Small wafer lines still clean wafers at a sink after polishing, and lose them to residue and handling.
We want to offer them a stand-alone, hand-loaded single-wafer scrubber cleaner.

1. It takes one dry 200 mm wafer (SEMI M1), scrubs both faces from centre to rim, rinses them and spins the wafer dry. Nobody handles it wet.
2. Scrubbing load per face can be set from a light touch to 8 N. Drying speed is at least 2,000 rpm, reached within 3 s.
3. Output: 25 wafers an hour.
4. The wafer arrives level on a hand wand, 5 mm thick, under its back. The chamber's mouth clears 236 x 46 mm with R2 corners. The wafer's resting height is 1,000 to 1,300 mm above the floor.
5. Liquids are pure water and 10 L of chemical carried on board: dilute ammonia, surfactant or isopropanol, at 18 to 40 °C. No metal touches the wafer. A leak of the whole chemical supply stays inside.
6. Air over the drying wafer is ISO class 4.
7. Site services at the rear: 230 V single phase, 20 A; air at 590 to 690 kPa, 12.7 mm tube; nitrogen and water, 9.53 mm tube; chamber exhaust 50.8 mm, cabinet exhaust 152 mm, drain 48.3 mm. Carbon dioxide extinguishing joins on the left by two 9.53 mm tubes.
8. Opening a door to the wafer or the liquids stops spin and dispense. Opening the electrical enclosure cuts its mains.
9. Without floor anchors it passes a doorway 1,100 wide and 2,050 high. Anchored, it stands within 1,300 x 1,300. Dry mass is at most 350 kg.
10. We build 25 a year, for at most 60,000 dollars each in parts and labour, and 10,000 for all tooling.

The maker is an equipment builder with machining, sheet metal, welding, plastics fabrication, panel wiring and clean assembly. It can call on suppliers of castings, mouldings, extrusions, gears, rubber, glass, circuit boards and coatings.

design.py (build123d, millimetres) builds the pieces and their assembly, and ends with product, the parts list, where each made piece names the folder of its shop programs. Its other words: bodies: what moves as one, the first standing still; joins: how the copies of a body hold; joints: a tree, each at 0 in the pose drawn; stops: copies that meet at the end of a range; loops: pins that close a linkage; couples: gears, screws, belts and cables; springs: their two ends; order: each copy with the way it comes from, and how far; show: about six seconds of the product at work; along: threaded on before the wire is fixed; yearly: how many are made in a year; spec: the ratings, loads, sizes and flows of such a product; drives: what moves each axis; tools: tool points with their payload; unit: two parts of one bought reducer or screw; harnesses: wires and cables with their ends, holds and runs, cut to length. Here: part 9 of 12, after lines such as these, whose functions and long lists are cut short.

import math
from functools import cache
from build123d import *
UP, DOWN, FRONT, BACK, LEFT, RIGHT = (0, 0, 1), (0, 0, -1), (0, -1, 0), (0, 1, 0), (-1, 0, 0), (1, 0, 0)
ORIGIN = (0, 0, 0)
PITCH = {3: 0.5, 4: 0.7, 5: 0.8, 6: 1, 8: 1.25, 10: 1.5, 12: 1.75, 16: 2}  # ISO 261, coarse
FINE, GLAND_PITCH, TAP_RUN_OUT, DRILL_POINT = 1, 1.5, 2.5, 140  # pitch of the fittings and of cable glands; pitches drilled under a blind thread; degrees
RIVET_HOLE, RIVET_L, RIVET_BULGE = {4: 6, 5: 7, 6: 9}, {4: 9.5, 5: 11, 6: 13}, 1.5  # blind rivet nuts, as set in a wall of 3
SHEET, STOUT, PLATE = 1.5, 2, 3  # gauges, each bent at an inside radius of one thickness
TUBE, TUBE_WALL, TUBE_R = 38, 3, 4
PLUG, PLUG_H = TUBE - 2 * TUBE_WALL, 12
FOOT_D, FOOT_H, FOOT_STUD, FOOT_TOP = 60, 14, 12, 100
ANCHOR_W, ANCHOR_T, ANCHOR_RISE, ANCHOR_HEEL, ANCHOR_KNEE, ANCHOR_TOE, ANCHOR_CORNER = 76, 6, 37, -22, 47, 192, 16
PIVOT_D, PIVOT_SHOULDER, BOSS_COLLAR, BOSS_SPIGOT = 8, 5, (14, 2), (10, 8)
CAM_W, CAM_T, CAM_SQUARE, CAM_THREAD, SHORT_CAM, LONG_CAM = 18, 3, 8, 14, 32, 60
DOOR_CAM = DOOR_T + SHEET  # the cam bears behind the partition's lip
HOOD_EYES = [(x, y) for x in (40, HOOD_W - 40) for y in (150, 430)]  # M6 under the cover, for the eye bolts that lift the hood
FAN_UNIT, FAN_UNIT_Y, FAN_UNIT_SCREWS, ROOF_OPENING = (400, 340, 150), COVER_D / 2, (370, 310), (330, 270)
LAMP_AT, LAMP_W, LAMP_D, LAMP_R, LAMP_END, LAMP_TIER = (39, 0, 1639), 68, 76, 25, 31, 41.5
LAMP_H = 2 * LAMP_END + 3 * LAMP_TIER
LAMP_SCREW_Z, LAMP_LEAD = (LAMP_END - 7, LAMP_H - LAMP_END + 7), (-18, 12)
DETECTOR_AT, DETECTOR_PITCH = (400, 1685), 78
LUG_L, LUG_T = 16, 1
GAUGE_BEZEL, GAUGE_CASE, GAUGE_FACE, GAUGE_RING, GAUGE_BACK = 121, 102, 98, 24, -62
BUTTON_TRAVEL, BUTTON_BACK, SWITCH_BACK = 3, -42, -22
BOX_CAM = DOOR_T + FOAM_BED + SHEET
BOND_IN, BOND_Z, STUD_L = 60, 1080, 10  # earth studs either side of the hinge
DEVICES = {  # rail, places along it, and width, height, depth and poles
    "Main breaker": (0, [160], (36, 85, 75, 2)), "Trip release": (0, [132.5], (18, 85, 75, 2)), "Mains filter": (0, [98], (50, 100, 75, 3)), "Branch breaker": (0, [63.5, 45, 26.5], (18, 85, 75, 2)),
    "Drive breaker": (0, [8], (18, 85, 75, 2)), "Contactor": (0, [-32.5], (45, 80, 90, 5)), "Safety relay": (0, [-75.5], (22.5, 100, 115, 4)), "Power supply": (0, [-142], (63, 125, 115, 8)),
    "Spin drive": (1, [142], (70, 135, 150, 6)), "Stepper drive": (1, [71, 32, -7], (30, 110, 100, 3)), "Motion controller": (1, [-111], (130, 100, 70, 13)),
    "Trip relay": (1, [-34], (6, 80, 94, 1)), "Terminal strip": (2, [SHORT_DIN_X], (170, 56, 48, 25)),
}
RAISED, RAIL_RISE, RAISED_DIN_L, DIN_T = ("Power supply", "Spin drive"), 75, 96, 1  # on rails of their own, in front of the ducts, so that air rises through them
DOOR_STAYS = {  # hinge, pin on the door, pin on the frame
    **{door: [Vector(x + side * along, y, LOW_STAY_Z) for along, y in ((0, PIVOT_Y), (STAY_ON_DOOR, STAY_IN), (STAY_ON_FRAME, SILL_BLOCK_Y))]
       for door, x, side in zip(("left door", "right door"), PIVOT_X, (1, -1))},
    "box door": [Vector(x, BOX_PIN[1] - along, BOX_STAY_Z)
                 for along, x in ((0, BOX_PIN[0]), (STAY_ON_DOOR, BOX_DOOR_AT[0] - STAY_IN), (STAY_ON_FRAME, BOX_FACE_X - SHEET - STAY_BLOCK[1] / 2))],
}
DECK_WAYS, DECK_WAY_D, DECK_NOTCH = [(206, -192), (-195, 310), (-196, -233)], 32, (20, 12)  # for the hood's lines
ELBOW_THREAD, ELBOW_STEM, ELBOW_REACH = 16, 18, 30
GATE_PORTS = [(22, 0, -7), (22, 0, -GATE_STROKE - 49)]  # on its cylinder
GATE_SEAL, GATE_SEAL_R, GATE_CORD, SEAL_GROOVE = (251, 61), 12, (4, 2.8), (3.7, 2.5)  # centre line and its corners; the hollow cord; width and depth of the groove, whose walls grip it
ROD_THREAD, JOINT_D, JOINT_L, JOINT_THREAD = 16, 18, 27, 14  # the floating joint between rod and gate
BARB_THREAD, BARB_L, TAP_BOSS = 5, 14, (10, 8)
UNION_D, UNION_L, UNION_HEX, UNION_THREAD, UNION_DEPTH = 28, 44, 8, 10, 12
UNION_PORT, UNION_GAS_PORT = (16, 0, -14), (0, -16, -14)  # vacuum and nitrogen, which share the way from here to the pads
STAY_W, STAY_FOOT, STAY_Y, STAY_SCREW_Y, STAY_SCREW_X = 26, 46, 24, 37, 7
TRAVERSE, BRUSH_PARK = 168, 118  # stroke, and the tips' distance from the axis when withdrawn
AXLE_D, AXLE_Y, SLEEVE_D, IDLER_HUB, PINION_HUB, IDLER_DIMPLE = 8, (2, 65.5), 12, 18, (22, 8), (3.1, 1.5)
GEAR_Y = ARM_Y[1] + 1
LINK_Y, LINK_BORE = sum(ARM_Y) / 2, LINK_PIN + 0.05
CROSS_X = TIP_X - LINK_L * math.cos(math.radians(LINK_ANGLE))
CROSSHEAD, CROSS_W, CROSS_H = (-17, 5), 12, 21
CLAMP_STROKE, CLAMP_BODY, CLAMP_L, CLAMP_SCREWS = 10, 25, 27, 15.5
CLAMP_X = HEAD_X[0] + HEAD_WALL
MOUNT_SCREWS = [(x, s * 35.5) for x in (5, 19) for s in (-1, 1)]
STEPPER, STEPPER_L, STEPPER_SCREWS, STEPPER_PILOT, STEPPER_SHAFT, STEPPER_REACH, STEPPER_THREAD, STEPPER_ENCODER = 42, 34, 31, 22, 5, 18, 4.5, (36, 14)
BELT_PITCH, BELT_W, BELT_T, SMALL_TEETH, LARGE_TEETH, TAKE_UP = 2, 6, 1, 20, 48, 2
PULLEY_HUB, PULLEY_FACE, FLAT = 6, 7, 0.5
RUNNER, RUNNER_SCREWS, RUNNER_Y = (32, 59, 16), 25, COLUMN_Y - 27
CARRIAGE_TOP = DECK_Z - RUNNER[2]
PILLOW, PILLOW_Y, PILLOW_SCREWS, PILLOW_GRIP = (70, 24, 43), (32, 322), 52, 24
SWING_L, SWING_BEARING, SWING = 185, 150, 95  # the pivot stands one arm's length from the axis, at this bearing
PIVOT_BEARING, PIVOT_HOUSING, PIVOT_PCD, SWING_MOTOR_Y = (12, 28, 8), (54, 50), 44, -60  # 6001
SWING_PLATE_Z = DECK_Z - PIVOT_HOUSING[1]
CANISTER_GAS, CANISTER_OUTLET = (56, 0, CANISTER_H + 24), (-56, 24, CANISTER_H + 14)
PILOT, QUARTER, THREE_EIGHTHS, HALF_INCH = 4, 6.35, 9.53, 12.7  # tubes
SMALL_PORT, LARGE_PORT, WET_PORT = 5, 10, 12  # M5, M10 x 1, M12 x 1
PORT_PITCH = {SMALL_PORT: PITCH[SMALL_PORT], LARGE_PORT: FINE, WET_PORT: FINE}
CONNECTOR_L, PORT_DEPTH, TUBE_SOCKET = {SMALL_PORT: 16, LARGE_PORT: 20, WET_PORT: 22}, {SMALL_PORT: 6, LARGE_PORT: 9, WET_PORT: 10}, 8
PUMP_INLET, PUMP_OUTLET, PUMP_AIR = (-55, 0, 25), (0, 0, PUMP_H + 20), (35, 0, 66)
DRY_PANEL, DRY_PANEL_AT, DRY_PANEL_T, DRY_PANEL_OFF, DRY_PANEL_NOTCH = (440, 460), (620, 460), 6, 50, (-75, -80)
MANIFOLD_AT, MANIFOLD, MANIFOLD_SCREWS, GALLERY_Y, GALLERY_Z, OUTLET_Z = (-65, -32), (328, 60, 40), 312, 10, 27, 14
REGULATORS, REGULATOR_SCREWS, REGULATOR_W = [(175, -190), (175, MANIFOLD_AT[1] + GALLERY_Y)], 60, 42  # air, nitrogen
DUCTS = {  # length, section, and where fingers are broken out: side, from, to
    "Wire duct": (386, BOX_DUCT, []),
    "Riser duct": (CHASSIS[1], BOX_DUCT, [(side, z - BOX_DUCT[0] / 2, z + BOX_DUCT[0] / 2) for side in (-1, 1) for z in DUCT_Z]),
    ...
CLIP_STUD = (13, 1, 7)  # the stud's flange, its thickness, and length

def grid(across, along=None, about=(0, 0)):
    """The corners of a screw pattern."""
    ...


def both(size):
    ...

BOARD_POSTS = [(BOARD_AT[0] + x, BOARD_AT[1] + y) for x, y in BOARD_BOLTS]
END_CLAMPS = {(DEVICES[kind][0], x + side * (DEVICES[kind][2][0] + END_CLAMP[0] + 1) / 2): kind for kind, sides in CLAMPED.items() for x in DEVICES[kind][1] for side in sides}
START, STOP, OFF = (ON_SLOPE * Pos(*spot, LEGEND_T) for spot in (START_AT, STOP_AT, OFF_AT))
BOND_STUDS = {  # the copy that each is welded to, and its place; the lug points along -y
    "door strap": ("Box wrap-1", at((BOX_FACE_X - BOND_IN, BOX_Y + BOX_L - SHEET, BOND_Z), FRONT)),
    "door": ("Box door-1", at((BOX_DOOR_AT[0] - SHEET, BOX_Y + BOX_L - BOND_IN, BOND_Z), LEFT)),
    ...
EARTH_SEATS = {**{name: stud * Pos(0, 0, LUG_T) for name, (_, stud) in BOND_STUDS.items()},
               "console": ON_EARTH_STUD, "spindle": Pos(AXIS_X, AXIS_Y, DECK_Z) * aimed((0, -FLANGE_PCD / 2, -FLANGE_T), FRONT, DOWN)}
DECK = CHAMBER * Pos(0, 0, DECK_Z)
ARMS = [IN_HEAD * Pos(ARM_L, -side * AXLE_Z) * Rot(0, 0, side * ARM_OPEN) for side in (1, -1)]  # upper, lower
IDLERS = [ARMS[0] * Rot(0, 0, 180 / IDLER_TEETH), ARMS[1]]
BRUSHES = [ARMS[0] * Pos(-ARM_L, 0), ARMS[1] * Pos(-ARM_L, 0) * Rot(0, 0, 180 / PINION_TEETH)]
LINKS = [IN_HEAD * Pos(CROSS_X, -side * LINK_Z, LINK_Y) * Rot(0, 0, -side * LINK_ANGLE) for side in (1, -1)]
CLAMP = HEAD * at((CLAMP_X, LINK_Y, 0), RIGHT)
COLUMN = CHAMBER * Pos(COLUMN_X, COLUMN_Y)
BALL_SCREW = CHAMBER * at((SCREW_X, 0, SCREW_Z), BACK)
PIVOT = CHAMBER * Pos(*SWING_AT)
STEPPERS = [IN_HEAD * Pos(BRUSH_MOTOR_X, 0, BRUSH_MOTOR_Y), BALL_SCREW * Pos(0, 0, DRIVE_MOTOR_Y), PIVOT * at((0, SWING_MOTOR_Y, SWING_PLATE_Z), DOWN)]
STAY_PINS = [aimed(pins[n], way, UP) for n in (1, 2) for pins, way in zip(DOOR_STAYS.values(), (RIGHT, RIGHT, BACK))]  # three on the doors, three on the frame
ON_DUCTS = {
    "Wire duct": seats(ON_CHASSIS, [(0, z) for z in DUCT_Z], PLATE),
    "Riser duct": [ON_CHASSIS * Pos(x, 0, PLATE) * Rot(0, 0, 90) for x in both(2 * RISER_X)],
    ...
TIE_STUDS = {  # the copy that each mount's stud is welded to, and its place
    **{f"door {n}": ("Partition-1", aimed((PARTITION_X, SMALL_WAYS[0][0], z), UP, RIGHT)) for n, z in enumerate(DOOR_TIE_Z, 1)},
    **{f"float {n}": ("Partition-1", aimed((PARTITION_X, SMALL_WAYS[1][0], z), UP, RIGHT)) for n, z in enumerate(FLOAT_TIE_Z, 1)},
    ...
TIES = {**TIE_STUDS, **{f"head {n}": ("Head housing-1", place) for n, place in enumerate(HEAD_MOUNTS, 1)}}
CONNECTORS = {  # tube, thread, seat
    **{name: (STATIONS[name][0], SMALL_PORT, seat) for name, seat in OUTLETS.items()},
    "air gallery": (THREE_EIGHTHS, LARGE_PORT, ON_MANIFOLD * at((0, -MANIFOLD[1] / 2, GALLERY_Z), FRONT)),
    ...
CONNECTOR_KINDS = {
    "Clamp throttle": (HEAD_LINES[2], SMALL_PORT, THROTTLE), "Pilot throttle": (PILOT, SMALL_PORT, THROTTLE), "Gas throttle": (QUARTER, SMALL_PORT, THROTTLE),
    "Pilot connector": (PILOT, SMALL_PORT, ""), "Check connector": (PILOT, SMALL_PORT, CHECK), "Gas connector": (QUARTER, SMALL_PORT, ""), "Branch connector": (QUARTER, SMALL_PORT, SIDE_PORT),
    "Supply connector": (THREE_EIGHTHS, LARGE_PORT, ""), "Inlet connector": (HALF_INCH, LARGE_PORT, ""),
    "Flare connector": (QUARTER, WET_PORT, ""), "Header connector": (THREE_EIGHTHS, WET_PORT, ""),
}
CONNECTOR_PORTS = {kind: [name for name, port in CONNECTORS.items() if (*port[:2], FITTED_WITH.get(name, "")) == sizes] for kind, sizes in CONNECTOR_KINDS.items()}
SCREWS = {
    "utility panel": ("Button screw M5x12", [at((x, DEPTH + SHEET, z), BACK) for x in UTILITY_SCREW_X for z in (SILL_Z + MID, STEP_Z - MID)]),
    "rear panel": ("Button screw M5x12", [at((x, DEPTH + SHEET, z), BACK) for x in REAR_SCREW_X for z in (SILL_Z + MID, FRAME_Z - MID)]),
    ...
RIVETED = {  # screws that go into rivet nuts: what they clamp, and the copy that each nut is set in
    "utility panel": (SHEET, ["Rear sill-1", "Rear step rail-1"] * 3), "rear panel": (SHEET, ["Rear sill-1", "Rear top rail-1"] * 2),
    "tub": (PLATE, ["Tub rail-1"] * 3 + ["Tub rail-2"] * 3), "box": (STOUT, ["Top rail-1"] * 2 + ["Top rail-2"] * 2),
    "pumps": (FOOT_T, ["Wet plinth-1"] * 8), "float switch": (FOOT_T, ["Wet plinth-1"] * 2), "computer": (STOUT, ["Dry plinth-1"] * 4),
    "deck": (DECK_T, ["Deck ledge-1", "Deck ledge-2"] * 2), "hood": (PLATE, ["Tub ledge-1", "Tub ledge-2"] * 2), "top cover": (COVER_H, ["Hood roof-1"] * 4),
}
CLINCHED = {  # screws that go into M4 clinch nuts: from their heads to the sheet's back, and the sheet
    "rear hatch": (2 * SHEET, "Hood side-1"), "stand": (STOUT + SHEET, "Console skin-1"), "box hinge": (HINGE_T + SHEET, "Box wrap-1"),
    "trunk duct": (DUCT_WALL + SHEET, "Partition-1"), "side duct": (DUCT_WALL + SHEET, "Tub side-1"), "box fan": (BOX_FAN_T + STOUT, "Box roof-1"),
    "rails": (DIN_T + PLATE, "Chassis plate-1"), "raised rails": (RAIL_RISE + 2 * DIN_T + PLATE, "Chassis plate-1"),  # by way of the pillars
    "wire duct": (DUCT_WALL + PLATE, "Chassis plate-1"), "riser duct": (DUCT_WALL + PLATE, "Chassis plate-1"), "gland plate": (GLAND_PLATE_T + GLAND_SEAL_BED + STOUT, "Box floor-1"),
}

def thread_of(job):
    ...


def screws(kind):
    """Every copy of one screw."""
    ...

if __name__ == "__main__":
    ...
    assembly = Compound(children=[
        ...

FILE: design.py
        *screws("Button screw M5x12"),  # Button screw M5x12
        *screws("Button screw M5x25"),  # Button screw M5x25
        *screws("Cap screw M3x12"),  # Cap screw M3x12
        *screws("Cap screw M4x12"),  # Cap screw M4x12
        *screws("Cap screw M4x16"),  # Cap screw M4x16
        *screws("Cap screw M4x25"),  # Cap screw M4x25
        *screws("Cap screw M4x40"),  # Cap screw M4x40
        *screws("Cap screw M4x55"),  # Cap screw M4x55
        *screws("Cap screw M4x60"),  # Cap screw M4x60
        *screws("Cap screw M5x20"),  # Cap screw M5x20
        *screws("Cap screw M5x30"),  # Cap screw M5x30
        *screws("Cap screw M6x20"),  # Cap screw M6x20
        *screws("Set screw M3x6"),  # Set screw M3x6
        *screws("Set screw M4x5"),  # Set screw M4x5
        *screws("Set screw M4x20"),  # Set screw M4x20
        *screws("Set screw M5x12"),  # Set screw M5x12
        *screws("Hex screw M4x45"),  # Hex screw M4x45
    ])


# The product


def made(material, finish, *names, **more):
    return {name: {"folder": name.lower().replace(" ", "_"), "material": material, "finish": finish, **more} for name in names}


def bought(what, finish, grams, *threads, **more):
    return {"bought": what, "finish": finish, "grams": grams, **({"threads": list(threads)} if threads else {}), **more}


def male(d, pitch, start, end):
    return {"male": True, "d": d, "pitch": pitch, "from": [0, 0, start], "to": [0, 0, end]}


def female(d, mouth, way, depth, pitch=None):
    return {"male": False, "d": d, "pitch": pitch or PITCH[d], "from": list(Vector(mouth)), "to": list(Vector(mouth) + Vector(way) * depth)}


def one(*pieces):
    return [f"{piece}-1" for piece in pieces]


def some(piece, *numbers):
    return [f"{piece}-{n}" for n in numbers]


def every(piece, count):
    return some(piece, *range(1, count + 1))


def numbered(kinds, jobs):
    """The copies that serve these jobs; kinds gives each job's piece, in the order of the assembly."""
    seated = [(job, kind) for job, kind in kinds.items() for _ in SCREWS[job][1]]
    return [f"{kinds[job]}-{n}" for job in jobs for n, owner in enumerate((owner for owner, kind in seated if kind == kinds[job]), 1) if owner == job]


def holding(*jobs):
    return numbered({job: kind for job, (kind, _) in SCREWS.items()}, jobs)


def riveted(*jobs):
    return numbered({job: f"Rivet nut M{thread_of(job)}" for job in RIVETED}, jobs)


def clinched(*jobs):
    return numbered(dict.fromkeys(CLINCHED, "Clinch nut M4"), jobs)


def set_nuts(*jobs):
    return [put(heading(SCREWS[job][1][0]), 20, *riveted(job)) for job in jobs]


def earthing(name):
    """A stud, and what is screwed on it."""
    return [f"{piece}-{list(EARTH_SEATS).index(name) + 1}" for piece in ("Earth stud", "Lock washer", "Earth lug", "Nut M4")]


def fit_earthing(name, travel):
    return each(heading(EARTH_SEATS[name]), travel, *earthing(name))


def screwed_in(*names):
    """The steps that fit the connectors of these ports."""
    found = {name: f"{kind}-{n}" for kind, served in CONNECTOR_PORTS.items() for n, name in enumerate(served, 1)}
    return [put(heading(CONNECTORS[name][2]), PORT_DEPTH[CONNECTORS[name][1]], found[name]) for name in names]


def on_studs(piece, wall, way=None):
    """The copies of the studs or tie mounts on one wall, or on one side of it."""
    return [f"{piece}-{n}" for n, (name, place) in enumerate(TIES.values(), 1) if name == wall and way in (None, tuple(heading(place)))]


def fit_on_studs(piece, *walls):
    sides = dict.fromkeys((wall, tuple(heading(place))) for wall, place in TIES.values() if wall in walls)
    return [put(way, 20, *on_studs(piece, wall, way)) for wall, way in sides]


def fit_ties(*walls):
    return fit_on_studs("Clip stud", *walls) + fit_on_studs("Tie mount", *walls)


def clipped_on(*rails):
    """The devices and end clamps on these rails."""
    kinds = [kind for kind, (rail, *_) in DEVICES.items() if (f"Raised rail-{RAISED.index(kind) + 1}" if kind in RAISED else RAILS[rail]) in rails]
    return [name for kind in kinds for name in every(kind, len(DEVICES[kind][1]))] + [f"End clamp-{n}" for n, kind in enumerate(END_CLAMPS.values(), 1) if kind in kinds]


def seat_thread(thread, mouth, way):
    return female(thread, mouth, way, PORT_DEPTH[thread], PORT_PITCH[thread])


def join(how, first, *others):
    return [[other, first, how] for other in others]


def paired(how, firsts, seconds):
    return [[a, b, how] for a, b in zip(firsts, seconds, strict=True)]


def spot(place, *point):
    return [round(v, 4) for v in (place * Pos(*point)).position]


def heading(place, way=UP):
    return [round(v, 6) for v in (place * Pos(way)).position - place.position]


def joint(name, kind, on, place, way=UP, **more):
    return {"name": name, "type": kind, "on": on, "moves": name, "at": spot(place), "axis": heading(place, way), **more}


def put(way, travel, *names):
    return {"put": list(names), "from": list(way), "travel": travel}


def each(way, travel, *names):
    return [put(way, travel, name) for name in names]


def bring(names, *moves):
    return {"put": names, "path": [list(move) for move in moves]}


def fasten(job, travel=None):
    kind, places = SCREWS[job]
    return put(heading(places[0]), travel or int(kind.split("x")[1]) + 2, *holding(job))


def group(name, first, *steps):
    return {"group": name, "steps": [{"put": [first] if isinstance(first, str) else first}, *steps]}


def brush_arm_steps(n, side):
    return group(
        f"{side} arm", f"Brush arm-{n}", put(FRONT, 60, f"Pivot sleeve-{n}", f"Brush bearing spacer-{n}"),
        put(FRONT, 12, f"Brush inner ring-{2 * n - 1}", f"Brush outer ring-{2 * n - 1}"), put(BACK, 40, f"Brush inner ring-{2 * n}", f"Brush outer ring-{2 * n}"),
        put(FRONT, 60, f"Brush shaft-{n}"), put(BACK, 40, f"Brush pinion-{n}"), fasten(f"{side} pinion"), put(BACK, 40, f"Idler gear-{n}"),
        put(LEFT, 30, f"Clamp link-{n}"), put(FRONT, 30, f"Link pin-{n}"))


def foot_steps(n):
    return [group(f"foot {n}", [f"Foot pad-{n}", f"Foot stud-{n}"], *each(UP, 80, f"Anchor bracket-{n}", f"Foot washer-{n}", f"Foot nut-{n}", f"Foot nut-{n + 4}")),
            put(DOWN, 50, f"@foot {n}")]


def stay_on_door(n, *way_out):
    washer, *above = STAY_STACKS[n - 1]
    return [bring([name], (0, 0, 20), *way_out) for name in (washer, f"Door stay-{n}", *above)]


def stay_on_frame(n, *way_out):
    return [bring([name], (0, 0, 16), *way_out) for name in STAY_STACKS[n + 2][1:]]


def gauge_parts(n):
    return [f"Gauge {part}-{n}" for part in ("case", "dial", "lens")] + some("Gauge pointer", 2 * n - 1, 2 * n) + some("Gauge knob", 2 * n - 1, 2 * n)


STAINLESS, BRIGHT, ALLOY, WHITE, BLACK, GREY = "stainless steel 316L", "stainless steel", "aluminium 6061-T6", "#eeeee6 plastic", "black plastic", "#a9adb0 plastic"
STEPPER_NAME = "stepper motor NEMA 17, 42 x 34, 24 V 1.3 A, 0.28 N m"
STEPPER_THREADS = [female(3, s, DOWN, STEPPER_THREAD) for s in grid(STEPPER_SCREWS)]
LAMP_NAME = "wall signal tower, three LED tiers, M8 connector at the back, 24 V 4 W"
GAUGE_NAME = "differential pressure switch gauge, 121 bezel, 0 to 500 Pa, screw terminals, 24 V"
BUTTON_NAME = "push button 22 mm with contact block, 24 V"
STOP_NAME = "emergency stop button 22 mm, mushroom 40, latching, with two opening contacts, 24 V"
MONITOR_NAME = "LCD monitor 19 inch with foot, 230 V 35 W"
GLASS_NAME = "wired safety glass 6.5 x 395 x 354"
SPIN_MOTOR_NAME = "frameless brushless motor 76 x 60, 230 V 750 W, 1.3 N m, to 10000 rpm"
UNION_NAME = "rotary union for gas and wet vacuum, stainless, two ports, M10 x 1"
AIR_UNIT_PORTS = [seat_thread(LARGE_PORT, (x, 0, GALLERY_Z), way) for x, way in zip(both(REGULATOR_W), (RIGHT, LEFT))]

PIECES = {
    **made(STAINLESS, BRIGHT, "Short post", "Corner post", "Riser", "Mullion", "Front sill", "Step rail", "Head rail", "Rear sill", "Rear step rail", "Rear top rail",
           "Side sill", "Tub rail", "Top rail", "Post cap", "Panel stop", "Spill tray", "Tray wall", "Tray boss", "Switch bracket", "Wet plinth", "Dry plinth", "Canister ring", "Partition",
           "Left door", "Right door", "Left panel", "Right panel", "Utility panel", "Rear panel",
           "Tub front", "Tub side", "Tub step", "Tub floor", "Deck ledge", "Tub ledge", "Exhaust collar", "Exhaust duct",
           "Hood front", "Hood side", "Hood roof", "Hood ledge", "Top cover", "Rear hatch", "Door jamb", "Load door",
           "Console skin", "Left cheek", "Right cheek", "Monitor stand", "Keyboard tray", "Box wrap", "Box floor", "Box roof", "Box face", "Box door",
           "Deck", "Loop bracket", "Seal cap", "Spindle shaft", "Union stay", "Chuck hub", "Head cover", "Brush shaft", "Brush pinion", "Brush motor plate",
           "Head column", "Column flange", "Slot cover", "Traverse motor mount", "Arm motor plate", "Arm shaft", "Rinse pipe", "Upper spray pipe", "Lower spray pipe",
           "Brush spray pipe", "Pipe plug", "End drip lip", "Side drip lip", "Partition drip lip",
           "Duct bar", "Separator bar", "Isolator hasp", "Hood raceway", "Door stay", "Stay pad", "Sill block", "Box block", "Door doubler", "Counterweight", "Pivot boss", "Tap boss", "Pivot axle", "Axle cap"),
    **made(STAINLESS, BRIGHT, "Foot plug", threads=[female(FOOT_STUD, ORIGIN, UP, PLUG_H, 1.75)]),
    **made("mild steel S235", "zinc steel", "Anchor bracket"),
    **made(ALLOY, "aluminium", "Spindle housing", "Spindle cap", "Brush arm", "Crosshead", "Carriage", "Arm housing", "Air panel", "Solenoid manifold", "Brush bearing spacer", "Arm bearing spacer"),
    **made("aluminium 5052-H32", "aluminium", "Chassis plate"),
    **made("aluminium 6063-T6", "aluminium", "Wide card holder", "Narrow card holder"),
    **made("phosphor bronze", "bronze", "Pivot sleeve", "Clamp link"),
    **made("PVDF", WHITE, "Bowl floor", "Bowl wall", "Brush bay", "Bowl top", "Spindle tower", "Arm standpipe", "Slot coaming", "Exhaust stub", "Drain stub",
           "Exhaust baffle", "Slit neck", "Gate", "Splash ring", "Head housing", "Brush core", "Tip shield", "Arm cap", "Rinse nozzle", "Spray nozzle", "Water header", "Hose saddle"),
    **made("UHMW-PE", WHITE, "Gate guide"),
    **made("PEEK", "#b9a98c plastic", "Spin plate", "Wafer support", "Wafer pad", "Roller pin", "Edge finger"),
    **made("PCTFE", WHITE, "Rim roller"),
    **made("PTFE", WHITE, "Slot shield", "Column gasket"),
    **made("acetal (POM)", WHITE, "Idler gear"),
    **made("PP", "#d9d3b4 plastic", "Window rail", "Window stile", "Plumbing panel", "Meter panel", "Down pipe", "Outlet pipe", "Line comb", "Lead guide"),
    **made("PVC", "clear", "Viewport"),
    **made("PC V0", GREY, "Gland plate"),
    **made("rubber EPDM", "black rubber", "Gland seal"),
    **made("acrylic", "#d4202a plastic", "Warning plate", "Status card"),
    **made("acrylic", BLACK, "Gauge tag"),
    **made("foam", "black rubber", "Window gasket", "Head gasket", "Box gasket"),  # closed-cell EPDM
    **made("FR4", "green plastic", "Interlock board"),
    **{kind: {"bought": {"Button": "ISO7380 ", "Cap": "ISO4762 ", "Hex": "ISO4017 ", "Set": "ISO4026 "}[kind.split()[0]] + kind.split()[2], "finish": BRIGHT} for kind, _ in SCREWS.values()},
    **{name: {"bought": what, "finish": BRIGHT} for name, what in {
        "Drive pin": "ISO2338 3x16", "Link pin": "ISO2338 4x12", "Washer M3": "ISO7089 M3", "Washer M5": "ISO7089 M5",
        "Foot washer": "ISO7089 M12", "Wave washer": "DIN137 M8", "Foot nut": "ISO4032 M12", "Nut M3": "ISO4032 M3", "Nut M4": "ISO4032 M4",
        "Nut M6": "ISO4035 M6", "Nut M12": "ISO4035 M12x1", "Nut M16": "ISO4035 M16x1.5",
        "Clinch nut M4": "CLINCH M4", "Clinch nut M6": "CLINCH M6", "Standoff M3": "STANDOFF M3x12", "Standoff M4": "STANDOFF M4x12",
        "Spindle inner ring": "BEARING 6004", "Spindle outer ring": "BEARING 6004", "Brush inner ring": "BEARING 6901", "Brush outer ring": "BEARING 6901",
        "Arm inner ring": "BEARING 6001", "Arm outer ring": "BEARING 6001"}.items()},
    "Button screw M3x6": {"bought": "ISO7380 M3x6 with thread lock", "finish": BRIGHT},  # the steppers' screws, with their locking patch
    "Finger pin": {"bought": "ISO2338 2x20", "finish": BRIGHT, "material": STAINLESS},
    "O ring": {"bought": "ORING 8x1.5", "material": "rubber EPDM"},
    "Support O ring": {"bought": "ORING 4x1", "material": "rubber EPDM"},
    "Fitting O ring": {"bought": "ORING 12x1.5", "material": "rubber EPDM"},
    "Bearing O ring": {"bought": "ORING 42x1.5", "material": "rubber NBR"},
    "Gate seal": bought("hollow O-ring 188 x 4, wall 0.6, EPDM 50 Shore A, PTFE-coated", "black rubber", 4, material="rubber EPDM", tube=GATE_CORD[0]),
    "Mains gland": {"bought": "GLAND M16", "finish": GREY},
    "Motor gland": {"bought": "GLAND M12", "finish": GREY},
    **{f"Rivet nut M{d}": bought(f"knurled blind rivet nut M{d}, small head, stainless", BRIGHT, d - 3, female(d, (0, 0, -RIVET_L[d]), UP, RIVET_L[d] - PLATE - RIVET_BULGE), material=STAINLESS, set=True)
       for d in RIVET_HOLE},
    "Panel pin": bought("weld pin 5 x 8, stainless", BRIGHT, 1.2, material=STAINLESS),
    "Foot pad": bought("levelling foot M12, nylon pad 60", "#e8e0bc plastic", 40),
    "Foot stud": bought("levelling foot M12, nylon pad 60", BRIGHT, 100, male(FOOT_STUD, 1.75, ANCHOR_RISE, FOOT_TOP)),
    "Pivot washer": bought("nylon thrust washer 8.2 x 14 x 1", WHITE, 0.1, material="PA6"),
    "Pivot screw": bought("shoulder screw 8 x 5, M6, stainless", BRIGHT, 9, male(6, 1, -PIVOT_SHOULDER, -PIVOT_SHOULDER - 9)),
    "Handle base": bought("locking L-handle cam latch", "chrome", 90, male(22, 1.5, 0, -18)),
    "Door handle": bought("locking L-handle cam latch", "chrome", 150, female(5, (0, 0, -DOOR_CAM - CAM_T), UP, CAM_THREAD)),
    "Latch cup": bought("recessed quarter-turn key latch, stainless", BRIGHT, 130, material=STAINLESS),
    "Latch barrel": bought("recessed quarter-turn key latch, stainless", "chrome", 70, female(5, (0, 0, -TUBE - CAM_T), UP, CAM_THREAD)),
    "Lock housing": bought("quarter-turn enclosure lock", "chrome", 50, male(22, 1.5, 0, -18)),
    "Lock insert": bought("quarter-turn enclosure lock", "chrome", 45, female(5, (0, 0, -BOX_CAM - CAM_T), UP, CAM_THREAD)),
    "Short cam": bought("latch cam 32, square 8", BRIGHT, 14),
    "Long cam": bought("latch cam 60, square 8", BRIGHT, 26),
    "Nut M22": bought("panel nut M22 x 1.5", "zinc steel", 10, female(22, ORIGIN, UP, 5, 1.5)),
    "Door magnet": bought("pot magnet 16, 18 N, M4", "zinc steel", 25, female(4, ORIGIN, UP, 8)),
    "Strike": bought("self-adhesive steel strike disc 16", "zinc steel", 1.5, material="mild steel S235"),
    "Door switch": bought("inductive safety switch M12 with a signal output, M12 connector, 24 V", "chrome", 30, male(12, 1, 0, SWITCH_BACK)),
    "Bulkhead fitting": bought("bulkhead tube fitting 9.53, 316 stainless", BRIGHT, 85, male(16, 1.5, 0, -24)),
    "Air fitting": bought("bulkhead tube fitting 12.7, 316 stainless", BRIGHT, 80, male(16, 1.5, 0, -24)),
    "Pressure tap": bought("bulkhead needle valve 6.35, brass", "brass", 50, male(12, 1, 0, -12)),
    "Hose barb": bought("hose barb fitting M5 for 4 mm tube, 316 stainless", BRIGHT, 2, male(BARB_THREAD, PITCH[BARB_THREAD], 0, -4)),
    "Fire nozzle": bought("carbon dioxide discharge nozzle M16 x 1.5, stainless", BRIGHT, 55, female(16, (0, 0, -12), UP, 14, 1.5)),
    "Line grip": bought("split rubber grommet 19, bore 10, with a vent hole", "black rubber", 5, material="rubber EPDM"),
    "Grommet": bought("rubber grommet 50 x 1.5", "black rubber", 6, material="rubber EPDM"),
    "Small grommet": bought("rubber grommet 12 x 1.5", "black rubber", 1, material="rubber EPDM"),
    "Slot grommet": bought("oval rubber grommet 166 x 24 x 1.5", "black rubber", 12, material="rubber EPDM"),
    "Clip stud": bought("weld stud M4 x 6 with wide flange, stainless", BRIGHT, 1.7, male(4, PITCH[4], *CLIP_STUD[1:]), material=STAINLESS),
    "Tie mount": bought("screw-on nylon cable tie mount 14 x 10, M4", WHITE, 1.2, female(4, (0, 0, CLIP_STUD[1]), UP, CLIP_STUD[2]), material="PA6"),
    "Stay washer": bought("nylon thrust washer 8.2 x 16 x 0.5", WHITE, 0.1, material="PA6"),
    "Stay bush": bought("flanged nylon bush 8 x 10 x 3.5", WHITE, 0.2, material="PA6"),
    "Panel pillar": bought("hexagon spacer 10 x 50, M5 through, stainless", BRIGHT, 28, female(5, ORIGIN, UP, DRY_PANEL_OFF)),
    **{kind: bought(f"{what} {size}, M{thread} x {PORT_PITCH[thread]}", finish, round(size * thread / 5), male(thread, PORT_PITCH[thread], 0, 1.5 - PORT_DEPTH[thread]))
       for kind, (size, thread, extra) in CONNECTOR_KINDS.items()
       for what, finish in [("PFA flare fitting with O-ring groove", WHITE) if thread == WET_PORT else ("sealed push-in fitting" + (extra and f" with {extra},"), "chrome")]},
    "Port plug": bought("screw plug M10 x 1 with seal", "chrome", 7, male(LARGE_PORT, FINE, 0, 1.5 - PORT_DEPTH[LARGE_PORT])),
    "Deck grommet": bought("rubber grommet 32 x 8", "black rubber", 6, material="rubber EPDM"),
    "Cover spacer": bought("nylon spacer 5.3 x 10 x 11.5", WHITE, 0.8, material="PA6"),

    "Filter fan unit": bought("fan filter unit 400 x 340, ULPA, C14 inlet, 230 V 70 W", "aluminium", 7500, *[female(5, s, DOWN, 10) for s in grid(*FAN_UNIT_SCREWS)]),
    "Fixed hinge leaf": bought("continuous hinge 32 x 500, stainless", BRIGHT, 105, material=STAINLESS),
    "Screwed hinge leaf": bought("continuous hinge 32 x 500, stainless", BRIGHT, 105, material=STAINLESS),
    "Door hinge leaf": bought("continuous hinge 32 x 500, stainless", BRIGHT, 80, material=STAINLESS),
    "Flush pull": bought("flush pull 121 x 62, stainless", BRIGHT, 150, material=STAINLESS),
    "Window glass": bought(GLASS_NAME, "clear", 1120, material="glass"),
    "Window wire": bought(GLASS_NAME, "steel", 25),
    "Lamp base": bought(LAMP_NAME, "#e6e2d2 plastic", 110, female(4, (0, 0, LAMP_SCREW_Z[0]), FRONT, 9)),
    "Green lens": bought(LAMP_NAME, "#0c7a48 plastic", 80),
    "Amber lens": bought(LAMP_NAME, "#d9821a plastic", 80),
    "Red lens": bought(LAMP_NAME, "#a81c2c plastic", 80),
    "Lamp cap": bought(LAMP_NAME, "#e6e2d2 plastic", 70, female(4, (0, 0, LAMP_SCREW_Z[1] - LAMP_H + LAMP_END), FRONT, 9)),
    "Flame detector": bought("optical flame detector, M12 connector, 24 V 2 W", GREY, 250, *[female(4, (0, y), UP, 9) for y in both(DETECTOR_PITCH)]),
    "Gauge case": bought(GAUGE_NAME, "#96938a paint", 620, male(GAUGE_CASE, 2, -11, -40)),
    "Gauge dial": bought(GAUGE_NAME, "white paint", 60),
    "Gauge pointer": bought(GAUGE_NAME, "#c0281e plastic", 0.2),
    "Gauge lens": bought(GAUGE_NAME, "clear", 18),
    "Gauge knob": bought(GAUGE_NAME, BLACK, 1),
    "Gauge ring": bought("panel mounting ring nut 102", "aluminium", 100, female(GAUGE_CASE, ORIGIN, UP, GAUGE_RING, 2)),
    "Button body": bought(BUTTON_NAME, BLACK, 30, male(22, 1.5, 0, -14)),
    "Start button": bought(BUTTON_NAME, "#12934c plastic", 5),
    "Stop body": bought(STOP_NAME, BLACK, 40, male(22, 1.5, 0, -14)),
    "Stop button": bought(STOP_NAME, "#e5484d plastic", 18),
    "Off button": bought(BUTTON_NAME, BLACK, 4),
    "Lock washer": bought("serrated lock washer M4", BRIGHT, 0.2),
    "Earth stud": bought("flanged earthing weld stud M4 x 10, stainless", BRIGHT, 2, male(4, PITCH[4], LUG_T, STUD_L), material=STAINLESS),
    "Earth lug": bought("earth ring lug M4, 4 mm2, tinned copper", "copper", 2, material="copper"),
    "Legend plate": bought("legend plate for 22 mm buttons", BLACK, 1),
    "Stop plate": bought("emergency stop backing plate", "#f2c200 plastic", 2),
    "Keyboard": bought("compact USB keyboard, 5 V", "#55574f plastic", 420),
    "Mouse": bought("USB mouse, 5 V", "#d8d0b0 plastic", 90),
    "Monitor foot": bought(MONITOR_NAME, "#c4c4c0 plastic", 1700),
    "Monitor": bought(MONITOR_NAME, "#2c2c2a plastic", 3400),
    "Screen": bought(MONITOR_NAME, "#1c1a18 plastic", 280),
    "Box fan": bought("filter fan 120, Micro-Fit header, 24 V 5 W", GREY, 380),
    "Isolator": bought("rotary isolator switch with padlock hole, 2 poles and an earth terminal, 230 V 25 A", GREY, 160, male(22, 1.5, 0, 8)),
    "Isolator knob": bought("rotary isolator switch with padlock hole, 2 poles and an earth terminal, 230 V 25 A", "#c0281e plastic", 10),
    "DIN rail": bought("top-hat rail 35 x 7.5 x 380", "zinc steel", 140),
    "Terminal rail": bought("top-hat rail 35 x 7.5 x 196", "zinc steel", 72),
    "Raised rail": bought("top-hat rail 35 x 7.5 x 96", "zinc steel", 35),
    "Rail pillar": bought("hexagon spacer 10 x 75, M4 male and female, stainless", BRIGHT, 50, male(4, PITCH[4], 0, -8), female(4, (0, 0, RAIL_RISE), DOWN, 10)),
    **{name: bought(f"slotted wiring duct {width} x {height} x {length}", GREY, round(length * (width + height) / 400), material="PVC") for name, (length, (width, height, *_), _) in DUCTS.items()},
    **{f"{name} lid": bought(f"wiring duct lid {width} x {length}", GREY, round(length * width / 480), material="PVC") for name, (length, (width, *_), _) in DUCTS.items()},
    "Main breaker": bought("circuit breaker with 30 mA residual current trip, 2 poles, 230 V 20 A, rail clip", WHITE, 240),
    "Trip release": bought("shunt trip release for the main breaker, 24 V, rail clip", WHITE, 110),
    "Branch breaker": bought("circuit breaker, live and neutral, 230 V 6 A, rail clip", WHITE, 120),
    "Drive breaker": bought("circuit breaker, live and neutral, 230 V 10 A, rail clip", WHITE, 120),
    "Mains filter": bought("mains filter 230 V 20 A, rail clip", "aluminium", 450),
    "Contactor": bought("contactor 25 A, three poles and a mirror contact, coil 24 V, rail clip", GREY, 480),
    "Safety relay": bought("safety relay, two channels, 24 V, rail clip", "#f2c200 plastic", 200),
    "Power supply": bought("power supply 230 V to 24 V 240 W, rail clip", "aluminium", 1000),
    "Spin drive": bought("servo drive 230 V 750 W with safe torque off, safe speed limit and dynamic brake, fieldbus, rail clip", BLACK, 1400),
    "Stepper drive": bought("stepper drive 24 V 2 A with encoder input, fieldbus, rail clip", BLACK, 220),
    "Motion controller": bought("motion controller, 4 axes by fieldbus, with inputs and short-circuit-proof outputs, 24 V 10 W, rail clip", GREY, 550),
    "Trip relay": bought("coupling relay 6 wide, coil 24 V 10 mA with diode, contact 6 A, rail clip", GREY, 35),
    "Terminal strip": bought("three-level terminal blocks with bridges, 25 ways, one with a quick fuse 3.15 A, 4 mm2, rail clip", GREY, 420),
    "End clamp": bought("end clamp 8 for top-hat rail, rail clip", GREY, 10),
    "Thumb screw": bought("PVDF thumb screw M6 x 18", WHITE, 10, male(6, 1, 0, -18)),
    "Gate cylinder": bought("air cylinder ISO 6432, 16 x 80, with pilot check valve, and reed switch with M8 connector", BRIGHT, 120, male(16, 1.5, 0, 17), *[seat_thread(SMALL_PORT, s, LEFT) for s in GATE_PORTS]),
    "Gate rod": bought("air cylinder ISO 6432, 16 x 80, with pilot check valve, and reed switch with M8 connector", BRIGHT, 40, male(6, 1, 0, ROD_THREAD)),
    "Floating joint": bought("floating rod coupler M6, stainless", BRIGHT, 36, female(6, ORIGIN, UP, ROD_THREAD), male(6, 1, JOINT_L, JOINT_L + JOINT_THREAD)),
    "Preload washer": bought("wave washer for bearing 42, 150 N", "steel", 4),
    "Lip seal": bought("shaft seal 20 x 30 x 7, PTFE lip", "black rubber", 5, material="rubber FKM"),
    "V ring": bought("V-ring seal VA-22", "black rubber", 2, material="rubber EPDM"),
    "Spin stator": bought(SPIN_MOTOR_NAME, "copper", 1150),
    "Spin rotor": bought(SPIN_MOTOR_NAME, "steel", 450),
    "Encoder": bought("hollow shaft encoder 44, 2048 lines with index, clamp hub, M12 connector, 5 V", BLACK, 60),
    "Encoder hub": bought("hollow shaft encoder 44, 2048 lines with index, clamp hub, M12 connector, 5 V", "aluminium", 15),
    "Union body": bought(UNION_NAME, BRIGHT, 190, female(4, (0, STAY_Y, 0), FRONT, 8), seat_thread(SMALL_PORT, UNION_PORT, LEFT), seat_thread(SMALL_PORT, UNION_GAS_PORT, BACK)),
    "Union rotor": bought(UNION_NAME, BRIGHT, 40, male(UNION_THREAD, 1, 0, 9)),
    "Wafer": bought("silicon wafer 200", "#4a4f5c paint", 53, prop=True),
    "Brush sponge": bought("PVA sponge roller 38 x 18 x 146", "#f4f1e4 plastic", 70, material="foam"),
    "Clamp cylinder": bought("compact air cylinder 12 x 10, low friction", "aluminium", 35, *[female(4, s, UP, 9) for s in grid(CLAMP_SCREWS)]),
    "Clamp rod": bought("compact air cylinder 12 x 10, low friction", BRIGHT, 9, male(5, 0.8, CROSS_X + CROSSHEAD[0] - CLAMP_X, CROSS_X + CROSSHEAD[0] - CLAMP_X + 8)),
    "Stepper case": bought(f"{STEPPER_NAME}, with screened lead", "black paint", 222, *STEPPER_THREADS),
    "Stepper shaft": bought(f"{STEPPER_NAME}, with screened lead", "steel", 8),
    "Arm stepper case": bought(f"{STEPPER_NAME}, with absolute encoder, M12 and M8 connectors", "black paint", 245, *STEPPER_THREADS),
    "Arm stepper shaft": bought(f"{STEPPER_NAME}, with absolute encoder, M12 and M8 connectors", "steel", 8),
    **{name: bought(f"timing pulley, {teeth} teeth at 2 mm, bore {bore}", "aluminium", grams, female(3, (bore / 2, 0, PULLEY_HUB / 2), RIGHT, 4.5)) for name, teeth, bore, grams in (
        ("Motor pulley", SMALL_TEETH, STEPPER_SHAFT, 5), ("Head pulley", LARGE_TEETH, IDLER_HUB, 17), ("Arm pulley", LARGE_TEETH, PIVOT_BEARING[0], 19))},
    "Head belt": bought("timing belt 2 x 6 x 188", "black rubber", 2, material="rubber"),
    "Arm belt": bought("timing belt 2 x 6 x 190", "black rubber", 2, material="rubber"),
    "Column key": bought("parallel key DIN 6885 A 3 x 3 x 14, stainless", BRIGHT, 1, material=STAINLESS),
    "Way cover": bought("folded way cover (bellows) of welded PVDF foil with end plates, 85 wide, 19 shut, 195 open", WHITE, 45),
    "Guide rail": bought("miniature profile rail 15 x 240", BRIGHT, 250),
    "Runner block": bought("ball runner block 15, long, with wipers", BRIGHT, 90, *[female(3, (x, y, -RUNNER[2]), UP, 4.5) for x, y in grid(RUNNER_SCREWS)]),
    "Ball screw": bought("ball screw 12 x 4 with flange nut, stainless", BRIGHT, 250),
    "Ball nut": bought("ball screw 12 x 4 with flange nut, stainless", BRIGHT, 110),
    "Screw support": bought("bearing support unit 8, centre height 25", "blackened steel", 330),
    "Support inner ring": bought("bearing support unit 8, centre height 25", "steel", 20),
    "Front buffer": bought("polyurethane ring buffer 20 x 12", "black rubber", 2, material="rubber PU"),
    "Rear buffer": bought("polyurethane ring buffer 28 x 8", "black rubber", 3, material="rubber PU"),
    "Shaft coupling": bought("clamp coupling 5 to 8", "aluminium", 16),
    "Home switch": bought("flat inductive switch with lead and M8 plug, 24 V", BLACK, 12),
    "Arm spacer": bought("spacer ring 12 x 16 x 3.5", BRIGHT, 2.5),
    "Pipe gland": bought("PFA bored-through clamp fitting 6.35, M12 x 1", WHITE, 11, male(12, 1, 0, -8)),
    "Spray tee": bought("PFA clamp fitting, tee 6.35", WHITE, 13),
    "Spray union": bought("PFA clamp fitting, straight 6.35", WHITE, 10),
    "Rinse union": bought("PFA clamp fitting, 12 to 6.35", WHITE, 20),
    "Purge elbow": bought("PFA bulkhead elbow 6.35, M16 x 1.5", WHITE, 50, male(ELBOW_THREAD, 1.5, 0, -ELBOW_STEM)),
    "Wash elbow": bought("PFA elbow spray nozzle 6.35, side outlet, flat fan 25 degrees, M16 x 1.5", WHITE, 40, male(ELBOW_THREAD, 1.5, 0, -ELBOW_STEM)),
    "Purge nut": bought("PVDF lock nut M16 x 1.5", WHITE, 3, female(16, ORIGIN, UP, 7, 1.5)),
    "Exhaust coupling": bought("EPDM pipe sleeve 50.8", "black rubber", 38, material="rubber EPDM"),
    "Drain coupling": bought("EPDM pipe sleeve 48.3", "black rubber", 48, material="rubber EPDM"),
    "Hose clip": bought("worm drive hose clip 50 to 70, stainless", BRIGHT, 26),
    "Drain trap": bought("PP bottle trap 48.3 with side inlet, fusion sockets", WHITE, 240, material="PP"),
    "Canister": bought("pressure canister 11.4 L, 316L, 900 kPa", BRIGHT, 3900, seat_thread(LARGE_PORT, CANISTER_GAS, DOWN)),
    **{name: bought(f"air-driven PTFE diaphragm pump, 10 L/min, flare ports {size}", WHITE, 2200, seat_thread(SMALL_PORT, PUMP_AIR, LEFT)) for name, size in (("Pump", QUARTER), ("Water pump", THREE_EIGHTHS))},
    "Float switch": bought("PP float switch with 2 m of lead, 24 V", WHITE, 30),
    "Drain cock": bought("angle ball cock M10 x 1 with seal and hose nozzle, 316 stainless", BRIGHT, 55, male(LARGE_PORT, FINE, 0, 1.5 - PORT_DEPTH[LARGE_PORT])),
    "Valve": bought("PFA diaphragm valve, flare ports 6.35, air to open, spring to close", WHITE, 160),
    **{name: bought(f"PFA capsule filter in a saddle, 0.1 micron, flare ports {size}", WHITE, 450) for name, size in (("Filter", QUARTER), ("Water filter", THREE_EIGHTHS))},
    "Regulator": bought("filter regulator with gauge, 0 to 700 kPa", GREY, 330, *AIR_UNIT_PORTS),
    "Force regulator": bought("precision regulator with gauge and reverse flow, 5 to 400 kPa", GREY, 130),
    "Solenoid valve": bought("plug-in 3/2 solenoid valve 15 mm, normally shut, with face seals, 24 V 0.7 W", BLACK, 35),
    "Valve strip": bought("plug-in wiring strip for 18 valves, D-sub 25, 24 V", GREY, 110),
    "Latching valve": bought("plug-in 3/2 solenoid valve 15 mm, latching, with face seals, 24 V 0.7 W", BLACK, 38),
    "Venturi": bought("vacuum ejector with switch, piloted suction valve and ported exhaust, 85 kPa, M8 connector, 24 V", BLACK, 130),
    "Vacuum valve": bought("PTFE diaphragm valve for vacuum, M5 to 6.35, air to close, spring to open", WHITE, 35, male(SMALL_PORT, PORT_PITCH[SMALL_PORT], 0, 1.5 - PORT_DEPTH[SMALL_PORT])),
    "Vacuum separator": bought("PP vacuum liquid separator 6.35, 60 mL, self-draining through a non-return valve", WHITE, 110),
    **{name: bought(f"in-line gas filter {bore} on a foot, PTFE membrane 0.003 micron, 316L", BRIGHT, 70) for name, bore in (("Drying filter", QUARTER), ("Pad filter", PILOT))},
    "Canister valve": bought("pressure and vent valve M10 x 1 with seal, regulator, check valve and ported quick exhaust, 0 to 200 kPa, PTFE", WHITE, 170,
                             male(LARGE_PORT, FINE, 0, 1.5 - PORT_DEPTH[LARGE_PORT])),
    "Inlet valve": bought("PFA diaphragm valve, flare port 9.53 and sealed socket M16 x 1.5, air to open, spring to close", WHITE, 190, female(16, (0, 0, -12), UP, 14, 1.5)),
    "Dump valve": bought("soft-start and dump solenoid valve M10 x 1, M12 connector, 24 V 2 W", GREY, 260, *AIR_UNIT_PORTS),
    "Flow meter": bought("PFA variable-area flow meter with needle valve, 0.2 to 2 L/min, flare ports 6.35", WHITE, 240),
    "Computer": bought("industrial computer, 230 V 250 W", "#2c2c2a paint", 9500),
}

SQUEEZE_NUT = f"Nut M4-{len(EARTH_SEATS) + 1}"
EYE_NUTS = [f"Rivet nut M6-{n}" for n, _ in enumerate(HOOD_EYES, len(riveted("tub", "pumps")) + 1)]
RAILS = every("DIN rail", 2) + one("Terminal rail") + every("Raised rail", len(RAISED))
BUTTONS = {"Start button": ("Button body-1", START), "Stop button": ("Stop body-1", STOP), "Off button": ("Button body-2", OFF)}
STAY_STACKS = [[f"Stay washer-{n}", f"Stay bush-{n}", f"Wave washer-{n}", f"Pivot screw-{n + 4}"] for n in range(1, len(STAY_PINS) + 1)]

# The wafer turns with the chuck only while the fingers grip it or the pads suck it down, and the slot shields with the brushes by the V-rings' friction
BODIES = {
    "frame": one("Front sill"),
    "load door": one("Load door", "Door doubler", "Door hinge leaf", "Flush pull", "Warning plate") + every("Strike", 2),
    "left door": one("Left door", "End drip lip", "Handle base", "Nut M22", "Stay pad") + STAY_STACKS[0],
    "door handle": one("Door handle", "Short cam") + holding("door cam"),
    "right door": ["Right door-1", "Strike-3", "Stay pad-2", *STAY_STACKS[1]],
    "box door": ["Box door-1", "Door hinge leaf-2", "Lock housing-1", "Nut M22-2", *earthing("door"), "Strike-4", "Stay pad-3", *STAY_STACKS[2]],
    **{f"{door} stay": [f"Door stay-{n}"] for n, door in enumerate(DOOR_STAYS, 1)},
    "box lock": ["Lock insert-1", "Short cam-2"] + holding("box cam"),
    "left panel": ["Left panel-1", "Side drip lip-1", "Latch cup-1", "Latch cup-2"],
    "right panel": ["Right panel-1", "Latch cup-3", "Latch cup-4"],
    **{f"latch {n}": [f"Latch barrel-{n}", f"Long cam-{n}", screw] for n, screw in enumerate(holding("left cams", "right cams"), 1)},
    **{name.lower(): one(name) for name in ("Start button", "Stop button", "Off button", "Isolator knob")},
    "gate": one("Gate", "Floating joint", "Gate rod", "Nut M6"),
    "spin": one("Spindle shaft", "Spin rotor", "Encoder hub", "Union rotor", "Chuck hub", "Splash ring", "Spin plate", "Wafer") + every("Spindle inner ring", 2) + every("O ring", 2)
    + every("Support O ring", 4) + every("Wafer support", 4) + every("Counterweight", 4) + every("Wafer pad", 4) + every("Roller pin", 4) + every("Finger pin", 4)
    + holding("hub", "spin plate", "supports", "rollers", "passages"),
    **{f"roller {n}": [f"Rim roller-{n}"] for n in range(1, 5)},
    **{f"finger {n}": [f"Edge finger-{n}"] for n in range(1, 5)},
    "traverse": one("Carriage", "Ball nut", "Head column", "Column key", "Column flange", "Column gasket", "Slot cover", "Head housing", "Head gasket", "Head cover", "Clamp cylinder", "Brush motor plate", "Stepper case", "Head belt")
    + [SQUEEZE_NUT, "Axle cap-1", "Line grip-2", *some("Nut M3", 3, 4)] + every("Runner block", 2) + every("Pivot axle", 2) + every("Washer M3", len(MOUNT_SCREWS))
    + holding("squeeze", "runners", "ball nut", "column", "column clamp", "way cover front", "head cover", "clamp cylinder", "brush motor", "brush motor plate", "head ties") + on_studs("Tie mount", "Head housing-1"),
    "ball screw": ["Ball screw-1", "Shaft coupling-1", "Stepper shaft-2", *every("Support inner ring", 2)],
    "clamp": ["Crosshead-1", "Clamp rod-1", "Link pin-3", "Link pin-4"],
    **{body: parts for n, side in ((1, "upper"), (2, "lower")) for body, parts in {
        f"{side} link": [f"Clamp link-{n}"],
        f"{side} arm": [f"Brush arm-{n}", f"Pivot sleeve-{n}", f"Brush bearing spacer-{n}", f"Link pin-{n}", *some("Brush outer ring", 2 * n - 1, 2 * n)],
        f"{side} brush": [f"{piece}-{n}" for piece in ("Brush shaft", "Brush pinion", "Drive pin", "Slot shield", "V ring", "Brush core", "Brush sponge", "Tip shield")]
        + some("Brush inner ring", 2 * n - 1, 2 * n) + holding(f"{side} pinion", f"{side} brush")}.items()},
    "upper idler": ["Idler gear-1"],
    "lower idler": ["Idler gear-2", "Head pulley-1"] + holding("head pulley"),
    "brush motor": ["Stepper shaft-1", "Motor pulley-1"] + holding("brush motor pulley"),
    "rinse arm": one("Arm shaft", "Arm spacer", "Arm pulley", "Arm cap", "Rinse pipe", "Rinse nozzle", "Rinse union") + every("Arm inner ring", 2) + holding("arm pulley"),
    "arm motor": ["Arm stepper shaft-1", "Motor pulley-2"] + holding("arm motor pulley"),
}

JOINS = [
    # TIG welds, ground and polished where they show
    *join("weld", "Short post-1", "Front sill-1", "Step rail-1", "Side sill-1", "Tub rail-1", "Foot plug-1"),
    *join("weld", "Corner post-1", "Front sill-1", "Head rail-1", "Side sill-2", "Top rail-2", "Foot plug-2", "Post cap-1"),
    *join("weld", "Corner post-2", "Rear sill-1", "Rear top rail-1", "Side sill-2", "Top rail-2", "Foot plug-3", "Post cap-2"),
    *join("weld", "Corner post-3", "Rear sill-1", "Rear step rail-1", "Rear top rail-1", "Side sill-1", "Tub rail-1", "Foot plug-4", "Post cap-3"),
    *join("weld", "Riser-1", "Step rail-1", "Head rail-1", "Top rail-1", "Post cap-4", "Post cap-5"),
    *join("weld", *one("Mullion", "Rear sill", "Rear step rail", "Rear top rail")),
    *join("weld", "Tub rail-2", "Step rail-1", "Rear step rail-1"),
    *paired("weld", ["Top rail-1", "Panel stop-1", "Panel stop-2", "Canister ring-1"], ["Rear top rail-1", "Tub rail-1", "Top rail-2", "Wet plinth-1"]),
    *join("weld", *one("Spill tray", "Front sill", "Rear sill", "Wet plinth", "Dry plinth", "Tray boss"), *every("Tray wall", 3)),
    *paired("weld", every("Tray wall", 3) + every("Switch bracket", 2), every("Side sill", 2) + one("Partition", "Tub rail", "Hood raceway")),
    *join("weld", *one("Partition", "Front sill", "Rear sill", "Head rail", "Rear top rail")),
    *join("weld", *one("Tub front", "Tub side", "Tub floor", "Tub step", "Deck ledge", "Tub ledge")),
    *join("weld", *one("Tub side", "Tub floor", "Tub step", "Exhaust collar", "Exhaust duct"), "Deck ledge-2", "Tub ledge-2"),
    *join("weld", *one("Hood front", "Hood side", "Hood roof", "Hood ledge", "Door jamb")),
    *join("weld", "Hood side-1", "Hood roof-1", "Hood ledge-2"),
    *join("weld", *one("Console skin", "Left cheek", "Right cheek")),
    *join("weld", *one("Box wrap", "Box floor", "Box roof", "Box face")),
    *join("weld", *one("Head column", "Column flange", "Slot cover")),
    *paired("weld", one("Rinse pipe", "Loop bracket", "Isolator hasp", "Axle cap"), one("Arm shaft", "Tub side", "Box wrap", "Head cover")),
    *join("weld", "Exhaust duct-1", *every("Tap boss", 3)),
    *join("weld", *one("Brush spray pipe", "Pipe plug")),
    *paired("weld", every("End drip lip", 2) + one("Side drip lip", "Partition drip lip"), one("Left door", "Utility panel", "Left panel", "Partition")),
    *paired("weld", every("Pivot boss", 4), one("Front sill", "Front sill", "Step rail", "Head rail")),
    *[seam for bar in ("Duct bar", "Separator bar") for seam in join("weld", *one(bar, "Tub front", "Tub side"))],
    *join("weld", *one("Hood raceway", "Hood front", "Hood side")),
    *paired("weld", every("Stay pad", 3) + every("Sill block", 2) + one("Box block", "Box block"), one("Left door", "Right door", "Box door", "Front sill", "Front sill", "Box floor", "Box face")),
    # spot and stud welds
    *[[wall, f"Clip stud-{n}", "weld"] for n, (wall, _) in enumerate(TIE_STUDS.values(), 1)],
    *[[wall, earthing(name)[0], "weld"] for name, (wall, _) in BOND_STUDS.items()],
    *paired("weld", every("Panel pin", 6), some("Side sill", 1, 1, 2, 2) + every("Tub ledge", 2)),
    *paired("weld", one("Fixed hinge leaf") + every("Door hinge leaf", 2), one("Hood front", "Load door", "Box door")),
    *paired("weld", one("Flush pull", "Keyboard tray") + every("Latch cup", 4), one("Load door", "Monitor stand", "Left panel", "Left panel", "Right panel", "Right panel")),
    *join("weld", *one("Load door", "Door doubler")),
    # hot gas and socket welds in PVDF and PP
    *join("weld", *one("Bowl floor", "Bowl wall", "Brush bay", "Spindle tower", "Arm standpipe", "Slot coaming", "Exhaust stub", "Drain stub")),
    *join("weld", *one("Bowl wall", "Brush bay", "Slit neck")),
    *join("weld", "Bowl top-1", *every("Hose saddle", 2)),
    *join("weld", *one("Drain trap", "Down pipe", "Outlet pipe")),
    *join("weld", *one("Exhaust stub", "Exhaust baffle")),
    # set and pressed; rubber and foam are only squeezed in or stretched on, and the ball screw's bearings also have their unit's lock nut
    *[nut for job, (_, hosts) in RIVETED.items() for nut in paired("stake", riveted(job), hosts)],
    *join("stake", "Hood roof-1", *EYE_NUTS),
    *[nut for job, (_, host) in CLINCHED.items() for nut in join("press", host, *clinched(job))],
    *paired("press", every("Clinch nut M6", 4), one("Left cheek", "Left cheek", "Right cheek", "Right cheek")),
    *join("press", "Box wrap-1", *every("Standoff M4", 4)),
    *join("press", "Chassis plate-1", *every("Standoff M3", len(BOARD_POSTS))),
    *join("press", "Spindle shaft-1", *every("Spindle inner ring", 2)),
    *join("press", "Bearing O ring-1", "Spindle cap-1", "Spindle outer ring-1"),
    *paired("press", some("Spindle outer ring", 2) + one("Lip seal", "Splash ring"), one("Spindle housing", "Seal cap", "Chuck hub")),
    *paired("press", every("Line grip", 2) + every("Brush bearing spacer", 2), one("Loop bracket", "Head column") + every("Brush arm", 2)),
    *join("press", "Head housing-1", *every("Pivot axle", 2)),
    *join("press", "Crosshead-1", "Link pin-3", "Link pin-4"),
    *join("press", *one("Slit neck", "Gate seal")),
    *paired("press", every("Finger pin", 4), every("Wafer support", 4)),
    *paired("press", every("Pivot sleeve", 2) + every("Link pin", 2) + every("Brush outer ring", 4), some("Brush arm", 1, 2, 1, 2, 1, 1, 2, 2)),
    *paired("press", every("Brush inner ring", 4) + every("Drive pin", 2), some("Brush shaft", 1, 1, 2, 2, 1, 2)),
    *paired("press", every("Brush sponge", 2) + every("V ring", 2), every("Brush core", 2) * 2),
    *join("press", "Ball screw-1", *every("Support inner ring", 2)),
    *join("press", "Arm shaft-1", "Arm cap-1", *every("Arm inner ring", 2)),
    *join("press", "Arm housing-1", *every("Arm outer ring", 2)),
    *join("press", *one("Exhaust coupling", "Exhaust stub", "Exhaust duct")),
    *join("press", *one("Drain coupling", "Drain stub", "Down pipe")),
    # bonded with retaining compound or adhesive film
    *paired("glue", one("Spin stator", "Spin rotor", "Warning plate", "Narrow card holder", "Box gasket"), one("Spindle housing", "Spindle shaft", "Load door", "Console skin", "Box face")),
    *join("glue", *one("Window gasket", "Hood front", "Window glass")),  # adhesive on both faces
    ["Window gasket-2", "Window glass-2", "glue"],
    *join("glue", "Console skin-1", *every("Gauge tag", 2)),
    *paired("glue", every("Strike", 4) + one("Front buffer", "Rear buffer"), one("Load door", "Load door", "Right door", "Box door") + every("Screw support", 2)),
    # clipped, clamped and laid in
    *join("snap", "Partition-1", "Grommet-1", *every("Slot grommet", 2), *every("Small grommet", 2)),
    *paired("snap", ["Grommet-2", "Slot grommet-3", "Grommet-3"], one("Tub side", "Tub side", "Console skin")),
    *[catch for name, places in ON_DUCTS.items() for catch in paired("snap", every(f"{name} lid", len(places)), every(name, len(places)))],
    *[grip for rail in RAILS for grip in join("clamp", rail, *clipped_on(rail))],
    *paired("clamp", one("Encoder hub", "Carriage"), one("Spindle shaft", "Head column")),
    *paired("clamp", every("Pipe gland", 3) + ["Spray tee-1", "Spray union-1", "Spray union-2"], one("Upper spray pipe", "Lower spray pipe", "Brush spray pipe") * 2),
    *join("snap", "Deck-1", *every("Deck grommet", len(DECK_WAYS))),
    *join("clamp", *one("Rinse union", "Arm shaft")),
    *join("clamp", "Shaft coupling-1", "Ball screw-1", "Stepper shaft-2"),
    *paired("clamp", every("Hose clip", 4), one("Exhaust coupling", "Exhaust coupling", "Drain coupling", "Drain coupling")),
    *paired("rests", one("Keyboard", "Mouse", "Monitor foot", "Canister", "Bowl top", "Bowl top"), one("Keyboard tray", "Console skin", "Monitor stand", "Wet plinth", "Bowl wall", "Brush bay")),
    *paired("rests", ["Wafer-1"] * 4 + one("Status card"), every("Wafer pad", 4) + one("Narrow card holder")),
]

JOINTS = [
    joint("spin", "hinge", "frame", DECK),
    joint("traverse", "slide", "frame", COLUMN * Pos(0, 0, CARRIAGE_TOP), FRONT, range=[0, TRAVERSE]),
    joint("ball screw", "hinge", "frame", BALL_SCREW * Pos(0, 0, PILLOW_Y[0])),
    joint("clamp", "slide", "traverse", CLAMP, DOWN, range=[0, CLAMP_STROKE]),
    *[one_joint for n, side in enumerate(("upper", "lower")) for one_joint in (
        joint(f"{side} link", "hinge", "clamp", LINKS[n]),
        joint(f"{side} arm", "hinge", "traverse", ARMS[n] * Pos(0, 0, LINK_Y)),
        joint(f"{side} brush", "hinge", f"{side} arm", BRUSHES[n] * Pos(0, 0, LINK_Y)),
        joint(f"{side} idler", "hinge", f"{side} arm", IDLERS[n] * Pos(0, 0, GEAR_Y)))],
    joint("brush motor", "hinge", "traverse", STEPPERS[0]),
    joint("rinse arm", "hinge", "frame", PIVOT * Pos(0, 0, SWING_PLATE_Z), range=[0, SWING]),
    joint("arm motor", "hinge", "frame", STEPPERS[2], DOWN),
